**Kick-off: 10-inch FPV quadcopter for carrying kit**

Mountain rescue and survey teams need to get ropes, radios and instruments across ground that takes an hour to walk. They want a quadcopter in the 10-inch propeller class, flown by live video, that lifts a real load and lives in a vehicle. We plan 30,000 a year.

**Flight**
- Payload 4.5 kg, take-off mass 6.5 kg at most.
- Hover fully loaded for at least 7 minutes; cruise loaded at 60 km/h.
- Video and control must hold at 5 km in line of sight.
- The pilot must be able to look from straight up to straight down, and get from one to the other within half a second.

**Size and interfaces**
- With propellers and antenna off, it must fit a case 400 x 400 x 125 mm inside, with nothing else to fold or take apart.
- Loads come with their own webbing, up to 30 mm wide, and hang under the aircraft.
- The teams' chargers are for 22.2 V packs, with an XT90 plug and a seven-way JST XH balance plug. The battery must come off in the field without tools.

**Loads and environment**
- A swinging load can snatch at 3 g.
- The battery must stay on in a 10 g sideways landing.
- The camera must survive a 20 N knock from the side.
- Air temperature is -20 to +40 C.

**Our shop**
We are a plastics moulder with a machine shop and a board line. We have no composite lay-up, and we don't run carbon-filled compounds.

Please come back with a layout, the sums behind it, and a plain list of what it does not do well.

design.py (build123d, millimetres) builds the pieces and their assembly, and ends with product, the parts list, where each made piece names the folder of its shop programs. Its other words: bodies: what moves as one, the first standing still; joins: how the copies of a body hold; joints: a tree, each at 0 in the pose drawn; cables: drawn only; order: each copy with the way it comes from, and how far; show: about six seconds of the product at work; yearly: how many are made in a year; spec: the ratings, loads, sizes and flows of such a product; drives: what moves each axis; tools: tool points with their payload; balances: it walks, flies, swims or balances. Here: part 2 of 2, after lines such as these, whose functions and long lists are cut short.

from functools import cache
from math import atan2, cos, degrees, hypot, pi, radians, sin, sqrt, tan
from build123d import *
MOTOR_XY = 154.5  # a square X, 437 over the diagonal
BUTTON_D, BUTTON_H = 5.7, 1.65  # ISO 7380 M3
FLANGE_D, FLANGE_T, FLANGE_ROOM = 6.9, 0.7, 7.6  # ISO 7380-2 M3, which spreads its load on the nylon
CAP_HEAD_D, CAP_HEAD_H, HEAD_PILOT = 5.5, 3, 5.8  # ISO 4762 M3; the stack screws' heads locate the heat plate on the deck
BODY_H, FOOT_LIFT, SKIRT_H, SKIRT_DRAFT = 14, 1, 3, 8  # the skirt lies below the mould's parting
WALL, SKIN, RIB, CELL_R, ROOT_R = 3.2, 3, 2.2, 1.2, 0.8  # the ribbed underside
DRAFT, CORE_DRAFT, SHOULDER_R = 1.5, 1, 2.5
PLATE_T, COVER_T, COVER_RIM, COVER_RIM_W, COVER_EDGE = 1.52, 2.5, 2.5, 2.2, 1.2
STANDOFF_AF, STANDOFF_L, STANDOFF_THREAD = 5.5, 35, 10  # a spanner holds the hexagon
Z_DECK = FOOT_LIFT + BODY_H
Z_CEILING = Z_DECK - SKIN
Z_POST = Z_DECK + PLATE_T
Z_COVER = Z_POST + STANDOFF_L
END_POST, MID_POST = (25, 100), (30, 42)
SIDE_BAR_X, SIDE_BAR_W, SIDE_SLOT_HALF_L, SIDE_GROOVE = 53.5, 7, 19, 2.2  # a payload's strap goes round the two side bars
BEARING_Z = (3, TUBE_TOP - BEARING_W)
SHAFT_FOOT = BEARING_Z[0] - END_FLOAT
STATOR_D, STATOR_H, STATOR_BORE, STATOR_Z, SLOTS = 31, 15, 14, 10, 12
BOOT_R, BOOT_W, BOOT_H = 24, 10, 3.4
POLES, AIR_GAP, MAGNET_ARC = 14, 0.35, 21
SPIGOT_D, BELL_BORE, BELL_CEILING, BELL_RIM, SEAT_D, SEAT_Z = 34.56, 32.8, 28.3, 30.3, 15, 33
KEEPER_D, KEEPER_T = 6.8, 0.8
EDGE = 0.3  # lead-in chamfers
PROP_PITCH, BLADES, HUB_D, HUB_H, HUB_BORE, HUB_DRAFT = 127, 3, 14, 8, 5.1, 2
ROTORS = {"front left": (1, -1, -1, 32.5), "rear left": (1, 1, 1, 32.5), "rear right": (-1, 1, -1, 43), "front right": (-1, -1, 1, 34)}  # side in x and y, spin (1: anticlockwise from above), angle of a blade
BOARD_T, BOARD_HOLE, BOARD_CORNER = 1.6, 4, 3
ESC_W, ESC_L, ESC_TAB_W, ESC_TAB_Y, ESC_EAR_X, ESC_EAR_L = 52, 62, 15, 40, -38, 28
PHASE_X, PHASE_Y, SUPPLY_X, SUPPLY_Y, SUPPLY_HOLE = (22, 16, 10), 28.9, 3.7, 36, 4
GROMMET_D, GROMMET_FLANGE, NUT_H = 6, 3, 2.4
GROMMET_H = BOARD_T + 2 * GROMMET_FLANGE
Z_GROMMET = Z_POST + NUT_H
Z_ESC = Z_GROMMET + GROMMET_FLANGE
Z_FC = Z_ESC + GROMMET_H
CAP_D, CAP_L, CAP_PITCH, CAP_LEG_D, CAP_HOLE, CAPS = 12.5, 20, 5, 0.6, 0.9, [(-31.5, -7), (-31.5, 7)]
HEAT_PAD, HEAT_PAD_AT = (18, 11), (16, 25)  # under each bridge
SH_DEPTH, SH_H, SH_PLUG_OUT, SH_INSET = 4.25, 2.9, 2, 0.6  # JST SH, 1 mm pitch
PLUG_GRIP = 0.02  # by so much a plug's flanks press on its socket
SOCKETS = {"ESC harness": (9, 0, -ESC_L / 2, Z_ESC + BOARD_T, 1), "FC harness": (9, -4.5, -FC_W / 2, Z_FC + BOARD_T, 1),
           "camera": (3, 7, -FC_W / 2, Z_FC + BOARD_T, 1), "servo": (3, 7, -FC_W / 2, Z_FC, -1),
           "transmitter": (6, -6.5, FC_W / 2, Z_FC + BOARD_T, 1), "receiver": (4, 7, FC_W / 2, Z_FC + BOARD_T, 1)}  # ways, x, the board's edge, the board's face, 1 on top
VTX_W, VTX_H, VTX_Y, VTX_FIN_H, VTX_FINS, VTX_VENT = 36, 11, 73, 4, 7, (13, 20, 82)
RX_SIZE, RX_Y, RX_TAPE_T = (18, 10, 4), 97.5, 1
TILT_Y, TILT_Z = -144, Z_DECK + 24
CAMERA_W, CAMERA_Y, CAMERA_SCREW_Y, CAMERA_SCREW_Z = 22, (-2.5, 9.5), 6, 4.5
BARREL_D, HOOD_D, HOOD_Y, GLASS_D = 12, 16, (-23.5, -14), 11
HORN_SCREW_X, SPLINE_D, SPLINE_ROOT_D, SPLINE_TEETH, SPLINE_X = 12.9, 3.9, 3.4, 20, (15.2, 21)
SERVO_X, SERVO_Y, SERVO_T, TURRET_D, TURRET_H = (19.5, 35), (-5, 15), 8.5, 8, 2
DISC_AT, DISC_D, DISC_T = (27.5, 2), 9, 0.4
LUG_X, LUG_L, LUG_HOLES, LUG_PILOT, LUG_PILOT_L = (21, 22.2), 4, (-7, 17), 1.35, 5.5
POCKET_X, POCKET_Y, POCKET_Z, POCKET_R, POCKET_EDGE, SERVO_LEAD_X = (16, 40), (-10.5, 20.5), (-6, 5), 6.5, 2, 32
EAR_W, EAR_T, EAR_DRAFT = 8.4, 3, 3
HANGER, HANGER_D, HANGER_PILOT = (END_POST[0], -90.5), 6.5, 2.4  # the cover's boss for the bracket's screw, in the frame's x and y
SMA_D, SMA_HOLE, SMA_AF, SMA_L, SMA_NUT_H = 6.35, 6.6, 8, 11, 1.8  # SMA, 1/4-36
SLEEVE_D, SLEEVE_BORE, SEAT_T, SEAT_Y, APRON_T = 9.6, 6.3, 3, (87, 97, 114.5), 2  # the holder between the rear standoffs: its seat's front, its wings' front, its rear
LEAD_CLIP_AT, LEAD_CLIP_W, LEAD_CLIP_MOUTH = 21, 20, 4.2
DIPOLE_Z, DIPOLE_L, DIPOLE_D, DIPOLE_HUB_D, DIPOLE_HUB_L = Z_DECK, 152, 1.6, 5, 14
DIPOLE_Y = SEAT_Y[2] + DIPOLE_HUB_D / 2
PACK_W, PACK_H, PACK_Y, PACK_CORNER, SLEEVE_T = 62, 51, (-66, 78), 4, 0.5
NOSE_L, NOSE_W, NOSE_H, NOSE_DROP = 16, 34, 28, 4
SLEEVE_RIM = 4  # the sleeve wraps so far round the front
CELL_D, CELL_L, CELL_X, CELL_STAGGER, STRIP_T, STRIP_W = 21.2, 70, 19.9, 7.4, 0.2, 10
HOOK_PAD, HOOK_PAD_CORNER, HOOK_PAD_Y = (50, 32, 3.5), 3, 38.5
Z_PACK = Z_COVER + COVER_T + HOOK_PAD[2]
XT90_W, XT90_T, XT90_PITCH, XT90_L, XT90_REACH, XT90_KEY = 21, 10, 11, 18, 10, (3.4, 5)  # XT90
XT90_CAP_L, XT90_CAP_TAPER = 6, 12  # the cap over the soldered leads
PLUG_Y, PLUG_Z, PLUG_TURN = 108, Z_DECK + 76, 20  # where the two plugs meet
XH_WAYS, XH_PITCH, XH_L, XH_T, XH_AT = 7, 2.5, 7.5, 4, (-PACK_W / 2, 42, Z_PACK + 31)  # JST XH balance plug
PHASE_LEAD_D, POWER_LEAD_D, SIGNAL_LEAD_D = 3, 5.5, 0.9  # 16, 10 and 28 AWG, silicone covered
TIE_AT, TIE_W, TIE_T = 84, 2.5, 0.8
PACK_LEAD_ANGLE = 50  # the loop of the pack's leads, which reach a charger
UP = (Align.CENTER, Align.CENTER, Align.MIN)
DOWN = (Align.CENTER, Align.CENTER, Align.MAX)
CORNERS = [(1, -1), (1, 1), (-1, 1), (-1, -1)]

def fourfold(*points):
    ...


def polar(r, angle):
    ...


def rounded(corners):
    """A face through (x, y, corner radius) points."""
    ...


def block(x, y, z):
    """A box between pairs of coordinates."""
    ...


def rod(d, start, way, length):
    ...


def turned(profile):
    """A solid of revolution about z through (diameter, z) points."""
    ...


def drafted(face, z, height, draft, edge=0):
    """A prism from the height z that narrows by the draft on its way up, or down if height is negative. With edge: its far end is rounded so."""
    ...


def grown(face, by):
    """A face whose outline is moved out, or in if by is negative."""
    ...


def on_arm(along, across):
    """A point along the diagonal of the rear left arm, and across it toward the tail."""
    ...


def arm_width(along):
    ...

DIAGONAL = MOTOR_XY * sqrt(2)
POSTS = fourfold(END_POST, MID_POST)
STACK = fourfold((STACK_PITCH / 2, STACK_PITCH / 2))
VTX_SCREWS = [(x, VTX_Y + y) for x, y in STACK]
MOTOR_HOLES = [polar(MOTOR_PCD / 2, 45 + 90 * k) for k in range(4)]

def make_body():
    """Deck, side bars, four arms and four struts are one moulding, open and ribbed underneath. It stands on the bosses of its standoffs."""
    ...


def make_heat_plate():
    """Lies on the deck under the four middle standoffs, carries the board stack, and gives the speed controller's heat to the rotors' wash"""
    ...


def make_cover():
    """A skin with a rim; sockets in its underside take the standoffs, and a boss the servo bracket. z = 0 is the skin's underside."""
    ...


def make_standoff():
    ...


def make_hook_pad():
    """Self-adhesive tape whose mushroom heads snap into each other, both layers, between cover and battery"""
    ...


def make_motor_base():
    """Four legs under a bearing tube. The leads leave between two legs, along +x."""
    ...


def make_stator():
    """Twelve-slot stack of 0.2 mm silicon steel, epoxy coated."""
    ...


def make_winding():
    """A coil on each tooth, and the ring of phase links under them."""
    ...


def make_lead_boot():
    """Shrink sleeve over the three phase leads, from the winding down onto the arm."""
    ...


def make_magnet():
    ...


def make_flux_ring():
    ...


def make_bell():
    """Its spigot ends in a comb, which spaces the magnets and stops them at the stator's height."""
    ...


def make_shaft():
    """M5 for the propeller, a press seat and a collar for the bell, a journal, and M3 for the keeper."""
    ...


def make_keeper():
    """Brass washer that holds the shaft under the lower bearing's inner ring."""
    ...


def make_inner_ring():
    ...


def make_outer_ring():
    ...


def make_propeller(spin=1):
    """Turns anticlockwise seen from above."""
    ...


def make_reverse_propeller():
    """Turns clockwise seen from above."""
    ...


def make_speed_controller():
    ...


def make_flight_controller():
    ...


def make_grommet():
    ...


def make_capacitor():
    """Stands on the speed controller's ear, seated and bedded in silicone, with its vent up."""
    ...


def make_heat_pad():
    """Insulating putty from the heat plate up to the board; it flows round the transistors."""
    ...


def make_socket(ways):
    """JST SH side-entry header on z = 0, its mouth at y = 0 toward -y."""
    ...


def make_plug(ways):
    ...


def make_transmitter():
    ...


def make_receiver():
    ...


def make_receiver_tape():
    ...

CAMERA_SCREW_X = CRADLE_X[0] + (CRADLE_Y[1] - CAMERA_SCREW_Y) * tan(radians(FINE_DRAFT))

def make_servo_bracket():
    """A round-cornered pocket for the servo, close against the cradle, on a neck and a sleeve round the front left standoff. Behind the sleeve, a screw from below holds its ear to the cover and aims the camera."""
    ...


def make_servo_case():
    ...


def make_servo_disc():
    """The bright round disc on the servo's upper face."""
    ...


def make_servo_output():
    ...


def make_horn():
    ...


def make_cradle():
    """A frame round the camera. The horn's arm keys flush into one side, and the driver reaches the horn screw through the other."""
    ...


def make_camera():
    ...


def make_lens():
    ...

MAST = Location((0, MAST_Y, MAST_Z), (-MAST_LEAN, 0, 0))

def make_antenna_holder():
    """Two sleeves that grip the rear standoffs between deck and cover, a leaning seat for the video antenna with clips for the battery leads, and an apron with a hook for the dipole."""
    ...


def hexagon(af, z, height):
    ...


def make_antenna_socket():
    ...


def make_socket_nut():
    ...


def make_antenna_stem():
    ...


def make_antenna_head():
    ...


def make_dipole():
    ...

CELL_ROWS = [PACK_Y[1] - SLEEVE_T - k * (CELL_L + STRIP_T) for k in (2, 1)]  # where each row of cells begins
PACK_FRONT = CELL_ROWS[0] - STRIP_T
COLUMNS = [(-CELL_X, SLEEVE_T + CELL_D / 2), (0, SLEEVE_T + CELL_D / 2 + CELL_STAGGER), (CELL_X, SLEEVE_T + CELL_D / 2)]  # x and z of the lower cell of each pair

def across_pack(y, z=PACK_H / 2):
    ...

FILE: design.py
def make_pack_sleeve():
    """Shrink sleeve over insulating board; it tapers at the rear, where the leads leave."""
    with BuildPart() as sleeve:
        for wall, mode in ((0, Mode.ADD), (SLEEVE_T, Mode.SUBTRACT)):
            for y in (PACK_FRONT, PACK_Y[1]):
                with BuildSketch(across_pack(y)):
                    RectangleRounded(PACK_W - 2 * wall, PACK_H - 2 * wall, PACK_CORNER - wall)
            with BuildSketch(across_pack(PACK_Y[1] + NOSE_L - wall, PACK_H - NOSE_DROP - NOSE_H / 2)):
                RectangleRounded(NOSE_W - 2 * wall, NOSE_H - 2 * wall, 2 * PACK_CORNER - wall)
            loft(ruled=True, mode=mode)
    return sleeve.part


def make_pack_end():
    """Foam pad under a taped front, inside the sleeve's turned-in rim."""
    with BuildPart() as end:
        with BuildSketch(across_pack(PACK_Y[0])):
            RectangleRounded(PACK_W, PACK_H, PACK_CORNER)
        extrude(amount=PACK_FRONT - PACK_Y[0])
        fillet(end.faces().sort_by(Axis.Y)[0].edges(), 2.5)
        with BuildSketch(across_pack(PACK_Y[0])):
            RectangleRounded(PACK_W - 2 * SLEEVE_RIM, PACK_H - 2 * SLEEVE_RIM, PACK_CORNER)
        extrude(amount=SLEEVE_T, mode=Mode.SUBTRACT)
    return end.part


def make_cell():
    with BuildPart() as cell:
        add(rod(CELL_D, (0, 0, 0), (0, 1, 0), CELL_L))
        chamfer(cell.edges().filter_by(GeomType.CIRCLE), 0.5)
    return cell.part


def make_cell_link():
    """Nickel strip over the two cells of one column."""
    with BuildPart() as link:
        add(block((-STRIP_W / 2, STRIP_W / 2), (0, STRIP_T), (-STRIP_W / 2, CELL_D + STRIP_W / 2)))
    return link.part


def make_cell_bridge():
    """Nickel strip from an outer column to the middle one."""
    with BuildPart() as bridge:
        add(make_cell_link())
        with Locations((CELL_X, 0, CELL_STAGGER)):
            add(make_cell_link())
        add(block((0, CELL_X), (0, STRIP_T), (CELL_STAGGER, CELL_D)))
    return bridge.part


def xt90_outline(inset=0):
    """XT90: two cut corners key the plug at its minus pole, toward -y; plus is the square end."""
    w, t = XT90_W / 2, XT90_T / 2
    side = [(t - XT90_KEY[0], -w, 2), (t, XT90_KEY[1] - w, 4), (t, w, 2)]
    outline = rounded(side + [(-x, y, r) for x, y, r in side[::-1]])
    return grown(outline, -inset) if inset else outline


def make_pack_plug():
    with BuildPart() as plug:
        extrude(xt90_outline(), amount=XT90_L - XT90_CAP_L)
        add(drafted(xt90_outline(), XT90_L - XT90_CAP_L, XT90_CAP_L, XT90_CAP_TAPER))
        extrude(xt90_outline(0.8 - PLUG_GRIP), amount=-XT90_REACH)
    return plug.part


def make_power_plug():
    with BuildPart() as plug:
        extrude(xt90_outline(), amount=-XT90_L)
        extrude(xt90_outline(0.8), amount=-XT90_REACH, mode=Mode.SUBTRACT)
    return plug.part


def make_balance_plug():
    """For the charger; it is taped to the pack's right flank, and its wires come in at x = 0."""
    half = (XH_WAYS - 1) * XH_PITCH / 2 + 1.6
    with BuildPart() as plug:
        add(block((0, XH_L), (0, XH_T), (-half, half)))
        with Locations(Plane((XH_L, XH_T / 2, 0), (0, 0, 1), (1, 0, 0))):
            with GridLocations(XH_PITCH, 0, XH_WAYS, 1):
                Box(1, 1, XH_L - 2, align=DOWN, mode=Mode.SUBTRACT)
    return plug.part


def make_cable_tie():
    """Round the arm and its three leads; the arm runs along x."""
    half, leads = arm_width(TIE_AT - TIE_W / 2) / 2, 1.5 * PHASE_LEAD_D + 0.6
    with BuildPart() as tie:
        with BuildSketch(Plane.YZ):
            side = [(half - 0.3, -BODY_H), (half, SKIRT_H - BODY_H), (half, -SHOULDER_R / 2), (leads, BOOT_H)]
            way = Polygon(*side, *[(-y, z) for y, z in side[::-1]], align=None, mode=Mode.PRIVATE)
            add(offset(way, TIE_T, mode=Mode.PRIVATE))
            add(way, mode=Mode.SUBTRACT)
        extrude(amount=TIE_W / 2, both=True)
        add(block((-2.2, 2.2), (half + TIE_T / 2, half + 3), (-6, -2)))
    return tie.part


# Fasteners

def make_button_screw(length, flanged=False):
    d, head_d, head_h, key = 3, BUTTON_D, BUTTON_H, 2
    with BuildPart() as screw:
        with BuildSketch(Plane.XZ):
            with BuildLine():
                Polyline((0.2 * head_d, head_h), (0, head_h), (0, -length), (0.38 * d, -length), (d / 2, 0.12 * d - length), (d / 2, 0), (head_d / 2, 0), (head_d / 2, 0.15 * head_h))
                RadiusArc((head_d / 2, 0.15 * head_h), (0.2 * head_d, head_h), -head_d / 2)
            make_face()
        revolve(axis=Axis.Z)
        if flanged:
            Cylinder(FLANGE_D / 2, FLANGE_T, align=UP)
        add(hexagon(key, 0.4 * head_h, head_h), mode=Mode.SUBTRACT)
    return screw.part


def make_cap_screw(length):
    with BuildPart() as screw:
        add(turned([(0, -length), (2.3, -length), (3, 0.35 - length), (3, 0), (CAP_HEAD_D, 0), (CAP_HEAD_D, CAP_HEAD_H - EDGE), (CAP_HEAD_D - 2 * EDGE, CAP_HEAD_H), (0, CAP_HEAD_H)]))
        add(hexagon(2.5, CAP_HEAD_H - 1.6, 2), mode=Mode.SUBTRACT)
    return screw.part


def make_pan_screw(d, length, head_d, head_h, point=0.12):
    with BuildPart() as screw:
        add(turned([(0, -length), (d * (1 - min(2 * point, 0.8)), -length), (d, point * d - length), (d, 0), (head_d, 0), (head_d, 0.45 * head_h), (0.65 * head_d, head_h), (0, head_h)]))
        with Locations((0, 0, head_h)):
            with PolarLocations(0, 2, angular_range=180):
                Box(0.5 * head_d, 0.12 * head_d, 0.6 * head_h, align=DOWN, mode=Mode.SUBTRACT)
    return screw.part


def make_nut(d, af, height, collar=0, flange=0):
    """With collar: a nylon-insert nut, so much taller. With flange: that diameter under it."""
    with BuildPart() as nut:
        add(hexagon(af, 0, height))
        add(turned([(0, 0), (af, 0), (1.2 * af, 0.06 * af), (1.2 * af, height - 0.06 * af), (af, height), (0, height)]), mode=Mode.INTERSECT)
        if collar:
            add(turned([(0, height), (0.94 * af, height), (0.94 * af, height + 0.6 * collar), (0.8 * af, height + collar), (0, height + collar)]))
        if flange:
            add(turned([(0, 0), (flange, 0), (flange, 1), (af, 1.8), (0, 1.8)]))
        Hole(d / 2)
    return nut.part


# Places

def from_below(x, y, z):
    return Location((x, y, z), (180, 0, 0))


def socket_place(name):
    _, x, edge, z, face = SOCKETS[name]
    inward = -1 if edge > 0 else 1
    return Location(Plane((x, edge + inward * SH_INSET, z), (inward * face, 0, 0), (0, 0, face)))


def sockets_of(ways):
    return [name for name, row in SOCKETS.items() if row[0] == ways]


MOTORS = [Location((sx * MOTOR_XY, sy * MOTOR_XY, Z_DECK), (0, 0, degrees(atan2(-sy, -sx)))) for sx, sy, _, _ in ROTORS.values()]
BELLS = [Location((sx * MOTOR_XY, sy * MOTOR_XY, Z_DECK), (0, 0, angle)) for sx, sy, _, angle in ROTORS.values()]
PLUGS = Location((0, PLUG_Y, PLUG_Z), (0, 0, PLUG_TURN))
TILT, PACK = Location((0, TILT_Y, TILT_Z)), Location((0, 0, Z_PACK))
HEAD_TO_LEFT = (0, -90, 0)

if __name__ == "__main__":
    standoff, hook_pad, tie = make_standoff(), make_hook_pad(), make_cable_tie()
    grommet, capacitor, heat_pad = make_grommet(), make_capacitor(), make_heat_pad()
    base, stator, winding, boot, magnet = make_motor_base(), make_stator(), make_winding(), make_lead_boot(), make_magnet()
    ring, bell, shaft, keeper, inner_ring, outer_ring = make_flux_ring(), make_bell(), make_shaft(), make_keeper(), make_inner_ring(), make_outer_ring()
    propeller, reverse_propeller, cell, cell_link, cell_bridge = make_propeller(), make_reverse_propeller(), make_cell(), make_cell_link(), make_cell_bridge()
    keeper_screw, flanged_screw = make_button_screw(6), {length: make_button_screw(length, True) for length in (8, 10)}
    socket, plug = ({ways: make(ways) for ways in (3, 4, 6, 9)} for make in (make_socket, make_plug))
    nut, lock_nut, prop_nut = make_nut(3, 5.5, NUT_H), make_nut(3, 5.5, NUT_H, 1.6), make_nut(5, 8, 5.2, 1.9, 11.8)
    stack_screw, lug_screw, camera_screw = make_cap_screw(25), make_pan_screw(1.6, 6, 3, 1.3, 0.8), make_pan_screw(2, 5, 4, 1.6)
    assembly = Compound(children=[
        Location((0, 0, 0)) * make_body(),  # Body-1
        Location((0, 0, Z_DECK)) * make_heat_plate(),  # Heat plate-1
        *[from_below(x, y, Z_CEILING) * flanged_screw[10] for x, y in POSTS],  # Frame screw
        *[Location((x, y, Z_POST)) * standoff for x, y in POSTS],  # Standoff
        Location((0, 0, Z_COVER)) * make_cover(),  # Cover-1
        *[Location((x, y, Z_COVER + COVER_T)) * flanged_screw[8] for x, y in POSTS],  # Cover screw
        *[place * base for place in MOTORS],  # Motor base
        *[place * stator for place in MOTORS],  # Stator
        *[place * winding for place in MOTORS],  # Winding
        *[place * boot for place in MOTORS],  # Lead boot
        *[place * Pos(0, 0, z) * outer_ring for place in MOTORS for z in BEARING_Z],  # Bearing outer ring
        *[place * Pos(0, 0, z) * inner_ring for place in BELLS for z in BEARING_Z],  # Bearing inner ring
        *[place * shaft for place in BELLS],  # Shaft
        *[place * bell for place in BELLS],  # Bell
        *[place * ring for place in BELLS],  # Flux ring
        *[place * Rot(0, 0, 360 * k / POLES) * magnet for place in BELLS for k in range(POLES)],  # Magnet
        *[place * Pos(0, 0, SHAFT_FOOT - KEEPER_T) * keeper for place in BELLS],  # Keeper
        *[place * from_below(0, 0, SHAFT_FOOT - KEEPER_T) * keeper_screw for place in BELLS],  # Keeper screw
        *[place * from_below(x, y, -SKIN) * flanged_screw[8] for place in MOTORS for x, y in MOTOR_HOLES],  # Motor screw
        *[place * Pos(0, 0, SEAT_Z) * propeller for place in BELLS[1::2]],  # Propeller
        *[place * Pos(0, 0, SEAT_Z) * reverse_propeller for place in BELLS[::2]],  # Reverse propeller
        *[place * Pos(0, 0, SEAT_Z + HUB_H) * prop_nut for place in BELLS],  # Propeller nut
        *[place * Pos(DIAGONAL - TIE_AT, 0, 0) * tie for place in MOTORS],  # Cable tie
        *[from_below(x, y, Z_DECK) * stack_screw for x, y in STACK],  # Stack screw
        *[Location((x, y, Z_POST)) * nut for x, y in STACK],  # Stack nut
        *[Location((x, y, Z_GROMMET + k * GROMMET_H)) * grommet for k in (0, 1) for x, y in STACK],  # Grommet
        *[Location((x, y, Z_GROMMET + 2 * GROMMET_H)) * lock_nut for x, y in STACK],  # Lock nut
        Location((0, 0, Z_ESC)) * make_speed_controller(),  # Speed controller-1
        *[Location((x, y, Z_ESC + BOARD_T)) * capacitor for x, y in CAPS],  # Capacitor
        *[Location((x, y, Z_POST)) * heat_pad for x, y in fourfold(HEAT_PAD_AT)],  # Heat pad
        Location((0, 0, Z_FC)) * make_flight_controller(),  # Flight controller-1
        *[socket_place(name) * socket[9] for name in sockets_of(9)],  # Harness socket
        *[socket_place(name) * plug[9] for name in sockets_of(9)],  # Harness plug
        socket_place("transmitter") * socket[6],  # Video socket-1
        socket_place("transmitter") * plug[6],  # Video plug-1
        socket_place("receiver") * socket[4],  # Radio socket-1
        socket_place("receiver") * plug[4],  # Radio plug-1
        *[socket_place(name) * socket[3] for name in sockets_of(3)],  # Nose socket
        *[socket_place(name) * plug[3] for name in sockets_of(3)],  # Nose plug
        Location((0, VTX_Y, Z_DECK)) * make_transmitter(),  # Video transmitter-1
        *[from_below(x, y, Z_CEILING) * flanged_screw[8] for x, y in VTX_SCREWS],  # Transmitter screw
        Location((0, RX_Y, Z_DECK)) * make_receiver_tape(),  # Receiver tape-1
        Location((0, RX_Y, Z_DECK + RX_TAPE_T)) * make_receiver(),  # Receiver-1
        Location((0, 0, 0)) * make_antenna_holder(),  # Antenna holder-1
        MAST * make_antenna_socket(),  # Antenna socket-1
        MAST * make_socket_nut(),  # Socket nut-1
        MAST * make_antenna_stem(),  # Antenna stem-1
        MAST * make_antenna_head(),  # Antenna head-1
        Location((0, DIPOLE_Y, DIPOLE_Z)) * make_dipole(),  # Dipole-1
        TILT * make_servo_bracket(),  # Servo bracket-1
        from_below(*HANGER, TILT_Z + POCKET_Z[1] - EAR_T) * make_pan_screw(2.9, 9.5, 5.5, 2.4, 0.8),  # Bracket screw-1
        TILT * make_servo_case(),  # Servo case-1
        TILT * Pos(*DISC_AT, SERVO_T / 2) * make_servo_disc(),  # Servo disc-1
        TILT * make_servo_output(),  # Servo output-1
        *[TILT * Location((LUG_X[0], y, 0), HEAD_TO_LEFT) * lug_screw for y in LUG_HOLES],  # Lug screw
        TILT * make_horn(),  # Horn-1
        TILT * make_cradle(),  # Cradle-1
        TILT * Location((HORN_SCREW_X, 0, 0), HEAD_TO_LEFT) * make_pan_screw(2, 6, 4, 1.6),  # Horn screw-1
        TILT * make_camera(),  # Camera-1
        TILT * make_lens(),  # Lens-1
        *[TILT * Location((CAMERA_SCREW_X, CAMERA_SCREW_Y, z), HEAD_TO_LEFT) * camera_screw for z in (CAMERA_SCREW_Z, -CAMERA_SCREW_Z)],  # Camera screw
        *[Location((0, y, Z_COVER + COVER_T)) * hook_pad for y in (-HOOK_PAD_Y, HOOK_PAD_Y)],  # Battery pad
        PACK * make_pack_sleeve(),  # Pack sleeve-1
        PACK * make_pack_end(),  # Pack end-1
        *[PACK * Pos(x, y, z + k * CELL_D) * cell for y in CELL_ROWS for x, z in COLUMNS for k in (0, 1)],  # Cell
        *[PACK * Pos(x, y, z) * cell_link for (x, z), y in [*((c, CELL_ROWS[0] + CELL_L) for c in COLUMNS), (COLUMNS[0], CELL_ROWS[1] + CELL_L), (COLUMNS[2], PACK_FRONT)]],  # Cell link
        PACK * Pos(-CELL_X, PACK_FRONT, COLUMNS[0][1]) * cell_bridge,  # Cell bridge-1
        PACK * Location((CELL_X, CELL_ROWS[1] + CELL_L + STRIP_T, COLUMNS[2][1]), (0, 0, 180)) * cell_bridge,  # Cell bridge-2
        Location(XH_AT, (0, 0, -90)) * Pos(0, -XH_T, 0) * make_balance_plug(),  # Balance plug-1
        PLUGS * make_pack_plug(),  # Pack plug-1
        PLUGS * make_power_plug(),  # Power plug-1
    ])


def copies(name, first, last=None):
    return [f"{name}-{k}" for k in range(first, (last or first) + 1)]


def made(folder, material, finish, **more):
    return {"folder": folder, "material": material, "finish": finish, **more}


def bought(name, finish, material, grams, **more):
    return {"bought": name, "finish": finish, "material": material, "grams": grams, **more}


def thread(male, d, pitch, start, end):
    return {"male": male, "d": d, "pitch": pitch, "from": list(start), "to": list(end)}


def flanged(length, finish):
    return bought(f"flanged button head screw M3 x {length} (ISO 7380-2), with a thread lock patch", finish, "steel", 0.3 + 0.045 * length, threads=[thread(True, 3, 0.5, (0, 0, 0), (0, 0, -length))])


def lead(d, finish, *points):
    """A cable through (point, direction) pairs on the frame, or (body, point, direction)."""
    return {"d": d, "finish": finish, "through": [[p[0] if len(p) == 3 else "frame", list(p[-2]), list(Vector(p[-1]).normalized())] for p in points]}


def plug_end(name, way=0):
    """Where a wire leaves a plug, so many pitches off its middle."""
    _, x, edge, z, face = SOCKETS[name]
    return x + way, edge + (SH_PLUG_OUT - SH_INSET) * (1 if edge > 0 else -1), z + face * SH_H / 2


def phase_lead(sx, sy, k):
    """From the motor along its arm, under the tie, round the middle standoff and onto its pad."""
    across, low, high = (k - 1) * (PHASE_LEAD_D + 0.1), Z_DECK + BOOT_H / 2, Z_ESC + BOARD_T + PHASE_LEAD_D / 2 + 0.1
    bend_y = MID_POST[1] + 9 + k * (PHASE_LEAD_D + 0.3)
    way = [((*on_arm(DIAGONAL - BOOT_R, across), low), (-1, -1, 0)), ((*on_arm(TIE_AT + 2, across), low), (-1, -1, 0)),
           ((MID_POST[0] + 7 - k, bend_y, low + 2.5), (-1, 0, 0.25)), ((PHASE_X[k], ESC_L / 2 + 3, high), (0, -1, 0)), ((PHASE_X[k], PHASE_Y, high - 0.1), (0, -1, 0))]
    return lead(PHASE_LEAD_D, "black rubber", *[((sx * p[0], sy * p[1], p[2]), (sx * d[0], sy * d[1], d[2])) for p, d in way])


def on_plugs(x, y, z):
    return (PLUGS * Pos(x, y, z)).position


def power_lead(side, finish):
    """From its hole in the speed controller over the transmitter, through its clip and up through the cover's rear window."""
    x, z, r = side * SUPPLY_X, Z_ESC + BOARD_T, 3.5 * POWER_LEAD_D
    bend = [((x, SUPPLY_Y + r + polar(r, angle)[0], z + polar(r, angle)[1]), (0, *polar(1, angle - 90))) for angle in (180, 135, 90)]
    return lead(POWER_LEAD_D, finish, *bend, ((x, 72, z + r), (0, 1, 0)), (mast_point(-SEAT_T / 2, x, -LEAD_CLIP_AT), MAST_WAY), (on_plugs(0, -side * XT90_PITCH / 2, -XT90_L), (0, 0.3, 1)))


def pack_lead(side, rise, climb, run, finish):
    """From the pack's plug out to the right, then in a loop down and back under the pack's taper."""
    r, out, down, back = 3.2 * POWER_LEAD_D, Vector(-1, 0, 0), Vector(0, 0, -1), Vector(*polar(1, -PACK_LEAD_ANGLE))
    start, first = on_plugs(1 - XT90_T / 2, side * XT90_PITCH / 2, rise), out.rotate(Axis.Y, climb)
    way = [(start, first), (start + first * 2, first)]
    for old, new in ((first, down), (down, back)):
        corner, turn, inward = way[-1][0], radians(old.get_angle(new)), (new - old * old.dot(new)).normalized()
        way += [(corner + (old * sin(a) + inward * (1 - cos(a))) * r, old * cos(a) + inward * sin(a)) for a in (turn / 3, 2 * turn / 3, turn)]
    return lead(POWER_LEAD_D, finish, *way, (way[-1][0] + back * run, back))


def balance_lead(k):
    """Along the pack's flank and into its taper."""
    x, y, z = XH_AT[0] - XH_T / 2, XH_AT[1], XH_AT[2] + (k - (XH_WAYS - 1) / 2) * XH_PITCH
    return lead(1.2, "black rubber" if k else RED, ((x, y, z), (0, 1, 0)), ((x, PACK_Y[1], z), (0, 1, 0)), ((x + 7, PACK_Y[1] + 7, z), (1, 0, 0)))


def camera_lead(k, finish):
    """Straight out of the camera's back, then in a loose S under the cover, which gives the slack for the tilt."""
    return lead(SIGNAL_LEAD_D, finish, *[("camera", (6 + k, TILT_Y + CAMERA_Y[1] + y, TILT_Z + 3), (0, 1, 0)) for y in (0, 6)], ((14 + k, -112, Z_DECK + 27), (0.2, 1, 0)),
                ((12 + k, -88, Z_DECK + 27), (-0.3, 1, 0)), ((k - 7, -60, Z_DECK + 26), (-0.5, 1, -0.6)), ((k - 8, -50, Z_DECK + 12), (0.5, 1, -0.3)),
                ((6 + k, -37, Z_DECK + 19), (0.3, 1, 0.5)), (plug_end("camera", k), (0, 1, 0)))


def servo_lead(k, finish):
    return lead(SIGNAL_LEAD_D, finish, ((SERVO_LEAD_X + k, TILT_Y + SERVO_Y[1], TILT_Z + 2.8), (0, 1, 0.8)), ((29.5 + k, -118, Z_DECK + 31.5), (-0.7, 1, 0.15)),
                ((17 + k, -103, Z_DECK + 32), (-0.4, 1, 0)), ((k + 1, -62, Z_DECK + 29.5), (-0.2, 1, -0.1)),
                ((10 + k, -42, Z_DECK + 19), (0.2, 1, -0.5)), (plug_end("servo", k), (0, 1, 0)))


def transmitter_lead(k, finish):
    return lead(SIGNAL_LEAD_D, finish, (plug_end("transmitter", k), (0, 1, 0)), ((k - 13, 36, Z_DECK + 19), (-0.3, 1, -0.1)),
                ((k - 14.5, VTX_Y - 6, Z_DECK + VTX_H - VTX_FIN_H), (0, 0.6, -1)))


def receiver_lead(k, finish):
    return lead(SIGNAL_LEAD_D, finish, (plug_end("receiver", k), (0, 1, 0)), ((12 + k, 45, Z_DECK + 18), (0.3, 1, -0.1)), ((16 + k, 86, Z_DECK + 12), (0, 1, -0.4)),
                ((RX_SIZE[0] / 2, RX_Y + k - 1, Z_DECK + RX_TAPE_T + 2), (-1, 0, -0.3)))


def mast_point(along, x=0, y=0):
    return tuple((MAST * Pos(x, y, along)).position)


ANODISED, BLACK_STEEL, BLACK_NYLON, BLUE, RED = "black anodised", "blackened steel", "black plastic", "#1488f0 plastic", "#d82828 rubber"
STATOR = "wound stator 3115, 12 slots, 900 rpm/V, 25 V 60 A"
SERVO = "sub-micro servo 5 V 1 A, metal gears, 0.15 N m, 210 degrees"
CAMERA = "analogue FPV camera 22 mm, 1200 TVL, 5 V 0.15 A"
ANTENNA = "5.8 GHz antenna, 150 mm, SMA plug"
BATTERY = "Li-ion battery pack 6S2P of high-rate 21700 cells, 22.2 V 10 Ah, 25 mOhm, 90 A steady, 120 A in bursts, XT90"
MAST_WAY = tuple(Vector(mast_point(1)) - Vector(mast_point(0)))
ABOVE, BELOW = [0, 0, 1], [0, 0, -1]
PROPELLERS = ["Reverse propeller-1", "Propeller-1", "Reverse propeller-2", "Propeller-2"]
DOUBLED_SUPPLY = [RED] * 2 + ["black rubber"] * 2  # a contact takes 1 A
CONNECTORS = {"Harness": 9, "Video": 6, "Radio": 4, "Nose": 3}
NUMBERED = list(enumerate(ROTORS, 1))
STRIPS = {"Cell link-1": (1, 2, 7, 8), "Cell link-2": (3, 4, 9, 10), "Cell link-3": (5, 6, 11, 12), "Cell link-4": (7, 8), "Cell link-5": (5, 6),
          "Cell bridge-1": (1, 2, 3, 4), "Cell bridge-2": (9, 10, 11, 12)}  # the cells that each is spot welded to


def put(names, way=None, travel=30, **more):
    return {"put": [names] if isinstance(names, str) else names, **({"from": list(way), "travel": travel} if way else {}), **more}


def magnets(n):
    return copies("Magnet", POLES * (n - 1) + 1, POLES * n)


def bearing(k):
    return [f"Bearing outer ring-{k}", f"Bearing inner ring-{k}"]


def motor_steps(n):
    """Each motor is built aside, and then screwed to its arm."""
    rotor = [put(f"Bell-{n}"), put(f"Shaft-{n}", BELOW, 30), put(f"Flux ring-{n}", BELOW, 10), put(magnets(n), BELOW, 20)]
    motor = [put(f"Motor base-{n}"), put(bearing(2 * n - 1), BELOW, 12), put(bearing(2 * n), ABOVE, 10),
             put([f"Stator-{n}", f"Winding-{n}", f"Lead boot-{n}"], ABOVE, 30), put(f"@rotor {n}", ABOVE, 30), put(f"Keeper-{n}", BELOW, 10), put(f"Keeper screw-{n}", BELOW, 12)]
    return [{"group": f"rotor {n}", "steps": rotor}, {"group": f"motor {n}", "steps": motor}, put(f"@motor {n}", ABOVE, 20), put(copies("Motor screw", 4 * n - 3, 4 * n), BELOW, 25)]


def pack_steps():
    """The order in which the pack's maker welds and sleeves it."""
    ahead, behind = (0, -1, 0), (0, 1, 0)
    cells = [put("Cell-1"), *[put(cell, ahead, 75) for cell in copies("Cell", 2, 6)], put(copies("Cell link", 1, 3), behind, 5), *[put(cell, behind, 75) for cell in copies("Cell", 7, 12)],
             put(["Cell link-4", "Cell bridge-2"], behind, 5), put(["Cell link-5", "Cell bridge-1"], ahead, 5)]
    return [{"group": "pack", "steps": [*cells, put("Pack sleeve-1", behind, 150), put("Pack end-1", ahead, 10), put("Pack plug-1", behind, 10), put("Balance plug-1", (-1, 0, 0), 10)]}]


product = {
    "name": "10-inch FPV quadcopter",
    "yearly": 30000,  # a plant with its own moulding machines
    "balances": True,
    "pieces": {
        "Body": made("body", "PA6-GF30", BLACK_NYLON),
        "Heat plate": made("heat_plate", "aluminium 5052-H32", ANODISED),
        "Cover": made("cover", "PA6-GF30", BLACK_NYLON),
        "Motor base": made("motor_base", "aluminium 7075-T6", ANODISED),
        "Bell": made("bell", "aluminium 7075-T6", ANODISED),
        "Flux ring": made("flux_ring", "mild steel S235", BLACK_STEEL),
        "Shaft": made("shaft", "stainless steel 420", "stainless steel"),
        "Keeper": made("keeper", "brass C360", "brass"),
        "Propeller": made("propeller", "PA6-GF30", "#24261f plastic"),
        "Reverse propeller": made("reverse_propeller", "PA6-GF30", "#24261f plastic"),
        "Speed controller": made("speed_controller", "FR4", "black plastic"),
        "Flight controller": made("flight_controller", "FR4", "black plastic"),
        "Servo bracket": made("servo_bracket", "ASA", BLUE),
        "Cradle": made("cradle", "ASA", BLUE),
        "Antenna holder": made("antenna_holder", "TPU", "black plastic"),
        "Battery pad": made("battery_pad", "fabric", "black fabric"),
        "Standoff": bought("hex standoff M3 x 35, 5.5 across flats, tapped at both ends", ANODISED, "aluminium", 2.1,
                           threads=[thread(False, 3, 0.5, (0, 0, 0), (0, 0, STANDOFF_THREAD)), thread(False, 3, 0.5, (0, 0, STANDOFF_L), (0, 0, STANDOFF_L - STANDOFF_THREAD))]),
        "Stator": bought(STATOR, "#2c3a33 paint", "electrical steel M270-35A", 31),
        "Winding": bought(STATOR, "copper", "copper", 20),
        "Lead boot": bought(STATOR, "black rubber", "rubber", 1),
        "Magnet": bought("arc magnet N52H 15 x 6 x 1.4", "nickel", "NdFeB", 0.98),
        "Bearing outer ring": {"bought": "BEARING 685"},
        "Bearing inner ring": {"bought": "BEARING 685"},
        # Every screw that ends in metal without a nylon insert gets thread locker
        "Keeper screw": {"bought": "ISO7380 M3x6", "finish": BLACK_STEEL},
        "Motor screw": flanged(8, BLACK_STEEL),
        "Frame screw": flanged(10, BLACK_STEEL),
        "Stack screw": bought("socket cap screw M3 x 25, threaded to the head", BLACK_STEEL, "steel", 1.7, threads=[thread(True, 3, 0.5, (0, 0, 0), (0, 0, -25))]),
        "Cover screw": flanged(8, "stainless steel"),
        "Transmitter screw": flanged(8, BLACK_STEEL),
        "Bracket screw": {"bought": "TAPPING 2.9x9.5", "finish": BLACK_STEEL},
        "Lug screw": {"bought": "TAPPING 1.6x6", "finish": BLACK_STEEL},
        "Horn screw": {"bought": "ISO7045 M2x6"},
        "Camera screw": {"bought": "ISO7045 M2x5", "finish": BLACK_STEEL},
        "Stack nut": {"bought": "ISO4032 M3"},
        "Lock nut": {"bought": "ISO10511 M3"},
        "Propeller nut": bought("flanged nylon-insert nut DIN 6926 M5", BLACK_STEEL, "steel", 2, threads=[thread(False, 5, 0.8, (0, 0, 0), (0, 0, 5.2))]),
        "Grommet": bought("silicone damping grommet M3, for a 4 mm hole", "#d8402a rubber", "silicone", 0.15),
        "Capacitor": bought("low-ESR electrolytic capacitor 1000 uF 35 V, 12.5 x 20", "black plastic", "aluminium", 4),
        "Heat pad": bought("thermal putty pad 6 W/mK, 18 x 11 x 6, insulating", "#8a8f98 rubber", "silicone", 3),
        **{f"{name} socket": bought(f"JST SH header SM0{ways}B-SRSS-TB", "#eee8d8 plastic", "PA6", 0.2) for name, ways in CONNECTORS.items()},
        **{f"{name} plug": bought(f"JST SH plug SHR-0{ways}V-S", "white plastic", "PBT-GF30", 0.1) for name, ways in CONNECTORS.items()},
        "Video transmitter": bought("video transmitter 5.8 GHz 3 W, 9 V 1.5 A, finned case", "#303234 paint", "aluminium", 22,
                                    threads=[thread(False, 3, 0.5, (x, y, 0), (x, y, VTX_H - VTX_FIN_H)) for x, y in STACK]),
        "Receiver": bought("radio receiver 900 MHz, 5 V 0.1 A, sleeved", "black plastic", "FR4", 1.5),
        "Receiver tape": bought("double-sided foam tape 1 mm", "dark grey plastic", "foam", 0.1),
        "Antenna socket": bought("SMA bulkhead jack with coaxial pigtail", "gold", "brass", 3, threads=[thread(True, SMA_D, 0.706, (0, 0, SMA_L - SEAT_T), (0, 0, -SEAT_T))]),

        "Socket nut": bought("SMA nut 1/4-36", "gold", "brass", 0.4, threads=[thread(False, SMA_D, 0.706, (0, 0, 0), (0, 0, SMA_NUT_H))]),
        "Antenna stem": bought(ANTENNA, "#4a4c50 plastic", "copper", 9, threads=[thread(False, SMA_D, 0.706, (0, 0, 3.5), (0, 0, SMA_L - SEAT_T))]),
        "Antenna head": bought(ANTENNA, "#b8202a plastic", "PC", 2),
        "Dipole": bought("900 MHz T dipole with coaxial lead", "black plastic", "PVC", 3),
        "Servo case": bought(SERVO, "black plastic", "PA6", 5.5),
        "Servo disc": bought(SERVO, "aluminium", "aluminium", 0.05),
        "Servo output": bought(SERVO, "brass", "brass", 0.5, threads=[thread(False, 2, 0.4, (SPLINE_X[0], 0, 0), (SPLINE_X[0] + 5, 0, 0))]),
        "Horn": bought("single-arm servo horn, 3.9 mm spline", "black plastic", "PA6", 0.2),
        "Camera": bought(CAMERA, "#222326 plastic", "ABS", 9,
                         threads=[thread(False, 2, 0.4, (-CAMERA_W / 2, CAMERA_SCREW_Y, z), (4 - CAMERA_W / 2, CAMERA_SCREW_Y, z)) for z in (CAMERA_SCREW_Z, -CAMERA_SCREW_Z)]),
        "Lens": bought(CAMERA, "#34363e plastic", "glass", 0.5),
        "Pack sleeve": bought(BATTERY, "#22241f plastic", "PVC", 45),
        "Pack end": bought(BATTERY, "black plastic", "PVC", 5),
        "Cell": bought(BATTERY, "#4a9a6a plastic", "steel", 70),
        "Cell link": bought(BATTERY, "nickel", "nickel", 0.6),
        "Cell bridge": bought(BATTERY, "nickel", "nickel", 1.4),
        "Balance plug": bought(BATTERY, "white plastic", "PA6", 0.8),
        "Pack plug": bought(BATTERY, "#f08030 plastic", "PA6", 8),
        "Power plug": bought("XT90 plug, male, 90 A steady, 120 A in bursts", "#f08030 plastic", "PA6", 7),
        "Cable tie": bought("cable tie 2.5 x 150", "black plastic", "PA6", 0.25, flexible=True),
    },
    "bodies": {
        "frame": ["Body-1"],
        **{f"{name} rotor": [f"Shaft-{n}", f"Bell-{n}", f"Flux ring-{n}", *magnets(n), *copies("Bearing inner ring", 2 * n - 1, 2 * n), f"Keeper-{n}", f"Keeper screw-{n}",
                             PROPELLERS[n - 1], f"Propeller nut-{n}"] for n, name in NUMBERED},
        "camera": ["Servo output-1", "Horn-1", "Cradle-1", "Horn screw-1", "Camera-1", "Lens-1", *copies("Camera screw", 1, 2)],
    },
    "joins": [
        *[join for n, _ in NUMBERED for join in (
            [f"Stator-{n}", f"Motor base-{n}", "glue"], [f"Shaft-{n}", f"Bell-{n}", "press"], [f"Flux ring-{n}", f"Bell-{n}", "glue"], [f"Cable tie-{n}", "Body-1", "tie"],
            *[[magnet, f"Flux ring-{n}", "glue"] for magnet in magnets(n)],
            *[[ring, f"Motor base-{n}", "press"] for ring in copies("Bearing outer ring", 2 * n - 1, 2 * n)])],  # the rings also get retaining compound
        *[[part, "Speed controller-1", "solder"] for part in ("Harness socket-1", *copies("Capacitor", 1, 2))],
        *[[pad, "Heat plate-1", "glue"] for pad in copies("Heat pad", 1, 4)],  # by its own tack
        *[[socket, "Flight controller-1", "solder"] for socket in ("Harness socket-2", "Video socket-1", "Radio socket-1", *copies("Nose socket", 1, 2))],
        # The plugs hold by friction and pull out by hand, as the horn does from its spline
        *[[f"{name} plug-{k}", f"{name} socket-{k}", "press"] for name, ways in CONNECTORS.items() for k, _ in enumerate(sockets_of(ways), 1)],
        ["Power plug-1", "Pack plug-1", "press"], ["Horn-1", "Servo output-1", "press"],
        ["Receiver tape-1", "Body-1", "glue"], ["Receiver-1", "Receiver tape-1", "glue"], ["Dipole-1", "Antenna holder-1", "snap"],
        ["Pack end-1", "Pack sleeve-1", "glue"],
        *[[strip, f"Cell-{k}", "weld"] for strip, cells in STRIPS.items() for k in cells],
        # A pad's halves are stuck to cover and pack with acrylic adhesive that bears 90 C. Their heads hold 0.2 MPa: 5.3 N m, or 22 g sideways on the pack.
        *[[pad, other, "glue"] for pad in copies("Battery pad", 1, 2) for other in ("Cover-1", "Pack sleeve-1")],
    ],
    "joints": [
        *[{"name": name, "type": "hinge", "on": "frame", "moves": f"{name} rotor", "at": [sx * MOTOR_XY, sy * MOTOR_XY, Z_DECK + STATOR_Z + STATOR_H / 2], "axis": [0, 0, spin]}
          for name, (sx, sy, spin, _) in ROTORS.items()],
        {"name": "camera tilt", "type": "hinge", "on": "frame", "moves": "camera", "at": [SERVO_X[0], TILT_Y, TILT_Z], "axis": [1, 0, 0], "range": [-90, 90]},
    ],
    # A motor gives 0.0106 N m per ampere: 0.4 N m at 38 A and 0.63 at the controller's 60 A. It runs free at 20,000 rpm on 22.2 V.
    # With the full payload, 6.5 kg, each rotor lifts 16 N at 9,900 rpm and 0.26 N m. That takes 1,340 W: with the pack's sag 65 A at half charge and 74 A near the end.
    # It hovers so for 7.8 minutes on 8.5 Ah, in which the cells warm by about 40 K; cruising takes less.
    # The flight controller reads the shunt, counts the charge, and takes throttle back at 120 A, at which the four lift 1.4 times that weight.
    # Each rotor and each propeller is balanced before it is fitted.
    # A propeller is clamped on the serrated bell by its nylon-insert nut, at 1.5 N m; all four threads are right-handed.
    "drives": [
        *[{"joint": name, "by": [f"Stator-{n}", magnets(n)[0]], "rated": 0.4, "peak": 0.63, "speed": 120000} for n, name in NUMBERED],
        {"joint": "camera tilt", "by": ["Servo case-1", "Servo output-1"], "rated": 0.05, "peak": 0.15, "speed": 600},
    ],
    "tools": [{"on": "Body-1", "at": [0, 0, FOOT_LIFT], "payload_kg": 4.5}],  # strapped under the deck; the strap comes with the payload
    # Rails: battery 22.2 V, 90 A steady and 120 A in bursts, by the XT90 and 10 AWG leads to the speed controller, and by a 2 A fuse and the harness to the flight controller (1.3 A).
    #   9 V 1.5 A from the flight controller to the video transmitter; 5 V 1.5 A to servo, camera and receiver, and from it 3.3 V 0.2 A to processor, gyro, barometer and overlay.
    #   USB and the 5 V rail each reach the 3.3 V regulator through a diode, so that USB feeds nothing else.
    # Motors: a three-phase bridge each on the speed controller, by three 16 AWG leads along the arm; back-EMF gives the position, and the bridge brakes.
    #   The bridges make 14 W in loaded hover and 31 W at rated torque; board and heat plate give it to the rotors' wash, 130 cm2 at 60 W/m2K or 1.3 K/W: a rise of 18 K and 40 K.
    # Current: a 0.25 mOhm shunt in the battery's minus and its amplifier give 12.5 mV an ampere, by the harness's ninth wire to an analogue input of the flight controller.
    # Servo: a timer output of the flight controller, by the brown, red and orange lead. Camera: its overlay chip, by the black, red and yellow lead. Both plugs run signal, 5 V, ground.
    #   The servo's end points are set in the flight controller, at straight up and straight down, whichever tooth the horn sits on.
    # The pack is charged off the aircraft, through its XT90 and its balance plug. It has no protection board and the motors no fuse, since a cut would drop the aircraft;
    #   the flight controller measures its voltage, current and used charge, and warns the pilot.
    # Transmitter and receiver: a serial port each, by a six-way and a four-way lead; a coaxial lead joins each to its antenna.
    # There is no stop button: the handset's arming switch or a lost link stops the motors, and the XT90 isolates the aircraft.
    "cables": [
        *[phase_lead(sx, sy, k) for sx, sy in CORNERS for k in range(3)],
        power_lead(-1, RED), power_lead(1, "black rubber"), pack_lead(1, 3.5, 0, 24, RED), pack_lead(-1, 4.5, 32, 6, "black rubber"),
        *[balance_lead(k) for k in range(XH_WAYS)],
        *[camera_lead(k, finish) for k, finish in ((-1, "#f0e6b0 rubber"), (0, RED), (1, "black rubber"))],
        *[servo_lead(k, finish) for k, finish in ((-1, "#6a3a22 rubber"), (0, RED), (1, "#ffb070 rubber"))],
        *[lead(SIGNAL_LEAD_D, finish, (plug_end("ESC harness", k - 4), (0, -1, 0)), ((k - 5, -ESC_L / 2 - 6, Z_FC), (-0.2, 0, 1)),
               ((k - 6, -ESC_L / 2 - 1.5, Z_FC + 4.5), (-0.3, 1, 0)), (plug_end("FC harness", k - 4), (0, 1, 0)))
          for k, finish in enumerate([*DOUBLED_SUPPLY, *["white rubber"] * 4, "yellow rubber"])],
        *[transmitter_lead(2.5 - k, finish) for k, finish in enumerate([*DOUBLED_SUPPLY, "yellow rubber", "green rubber"])],
        *[receiver_lead(k - 1.5, finish) for k, finish in enumerate(["white rubber", "yellow rubber", "black rubber", RED])],
        lead(1.4, "#b08858 rubber", (mast_point(-SEAT_T - 5), [-v for v in MAST_WAY]), ((0, VTX_Y + VTX_W / 2 - 3, Z_DECK + VTX_H), (0, -0.5, -1))),
        lead(1.1, "black rubber", ((0, DIPOLE_Y - DIPOLE_HUB_D / 2, DIPOLE_Z), (0, -1, 0.1)), ((0, RX_Y + RX_SIZE[1] / 2, Z_DECK + RX_TAPE_T + RX_SIZE[2] / 2), (0, -1, 0.1))),
    ],
    "order": [
        {"group": "stack foot", "steps": [put("Heat plate-1"), put(copies("Stack screw", 1, 4), BELOW, 30), put(copies("Stack nut", 1, 4), ABOVE, 30)]},
        put("Body-1"), put("@stack foot", ABOVE, 15), put(copies("Standoff", 1, 8), ABOVE, 10), put(copies("Frame screw", 1, 8), BELOW, 25),
        *[step for n, _ in NUMBERED for step in motor_steps(n)],
        {"group": "speed controller", "steps": [put("Speed controller-1"), put("Harness socket-1", ABOVE, 10), put(copies("Capacitor", 1, 2), ABOVE, 10), put(copies("Grommet", 1, 4), ABOVE, 10)]},
        put(copies("Heat pad", 1, 4), ABOVE, 40), put("@speed controller", ABOVE, 50), put(copies("Cable tie", 1, 4), in_place="tied"),  # the motor leads are soldered on before they are tied
        {"group": "flight controller", "steps": [put("Flight controller-1"), put(["Harness socket-2", "Video socket-1", "Radio socket-1", "Nose socket-1"], ABOVE, 10),
                                                 put("Nose socket-2", BELOW, 10), put(copies("Grommet", 5, 8), ABOVE, 10)]},
        put("@flight controller", ABOVE, 30), put(copies("Lock nut", 1, 4), ABOVE, 20),
        put("Video transmitter-1", ABOVE, 50), put(copies("Transmitter screw", 1, 4), BELOW, 25), put("Receiver tape-1", ABOVE, 50), put("Receiver-1", ABOVE, 50),
        {"group": "tail", "steps": [put("Antenna holder-1"), put("Antenna socket-1", path=[[-(SMA_L + 0.1) * v for v in MAST_WAY], [0, -20, 0]]), put("Socket nut-1", MAST_WAY, 15), put("Dipole-1", ABOVE, 10)]},
        put("@tail", ABOVE, 40),
        {"group": "nose", "steps": [put("Servo bracket-1"), put(["Servo case-1", "Servo disc-1", "Servo output-1"], ABOVE, 15), put(copies("Lug screw", 1, 2), (-1, 0, 0), 15),
                                    put("Horn-1", (-1, 0, 0), 10), put("Cradle-1", (-1, 0, 0), 10), put("Horn screw-1", (-1, 0, 0), 35),
                                    put(["Camera-1", "Lens-1"], (0, -1, 0), 20), put(copies("Camera screw", 1, 2), (-1, 0, 0), 10)]},
        {"group": "top", "steps": [put("Cover-1"), put("@nose", BELOW, 15), put("Bracket screw-1", BELOW, 20)]},
        put([*copies("Harness plug", 1, 2), *copies("Nose plug", 1, 2)], (0, -1, 0), 8), put(["Video plug-1", "Radio plug-1"], (0, 1, 0), 8),
        put("@top", ABOVE, 25), put(copies("Cover screw", 1, 8), ABOVE, 15), put(["Antenna stem-1", "Antenna head-1"], MAST_WAY, 15),
        put(copies("Battery pad", 1, 2), ABOVE, 10), *pack_steps(), put("@pack", ABOVE, 20),
        put(PROPELLERS, ABOVE, 25), put(copies("Propeller nut", 1, 4), ABOVE, 15), put("Power plug-1", BELOW, 12),
    ],
    "show": [
        {"move": {**{name: 360 for name in ROTORS}, "camera tilt": -30}, "seconds": 1.5, "steady": True},
        {"move": {**{name: 1440 for name in ROTORS}, "camera tilt": 90}, "seconds": 2, "steady": True},
        {"move": {**{name: 2880 for name in ROTORS}, "camera tilt": -90}, "seconds": 2, "steady": True},
        {"move": {**{name: 3600 for name in ROTORS}, "camera tilt": 0}, "seconds": 1, "steady": True},
    ],
    "spec": {"grams": 2000, "volts": 22.2,  # 6.5 kg at take-off less 4.5 kg of payload
             # On one of the four like corners: a rotor's thrust at peak torque, and a quarter of the payload at 3 g. On the pack: a rough landing, 11 g sideways. On the camera: a knock
             "loads": [{"on": "Propeller nut-2", "newtons": 38, "way": ABOVE},
                       {"on": "Body-1", "newtons": 33, "way": BELOW, "at": [SIDE_BAR_X - SIDE_BAR_W / 2, SIDE_SLOT_HALF_L / 2, Z_DECK]},
                       {"on": "Pack sleeve-1", "newtons": 100, "way": [1, 0, 0], "at": [-PACK_W / 2, 0, Z_PACK + PACK_H / 2]},
                       {"on": "Camera-1", "newtons": 20, "way": [1, 0, 0], "at": [-HOOD_D / 2, TILT_Y + HOOD_Y[1] - 4, TILT_Z]}]},
}
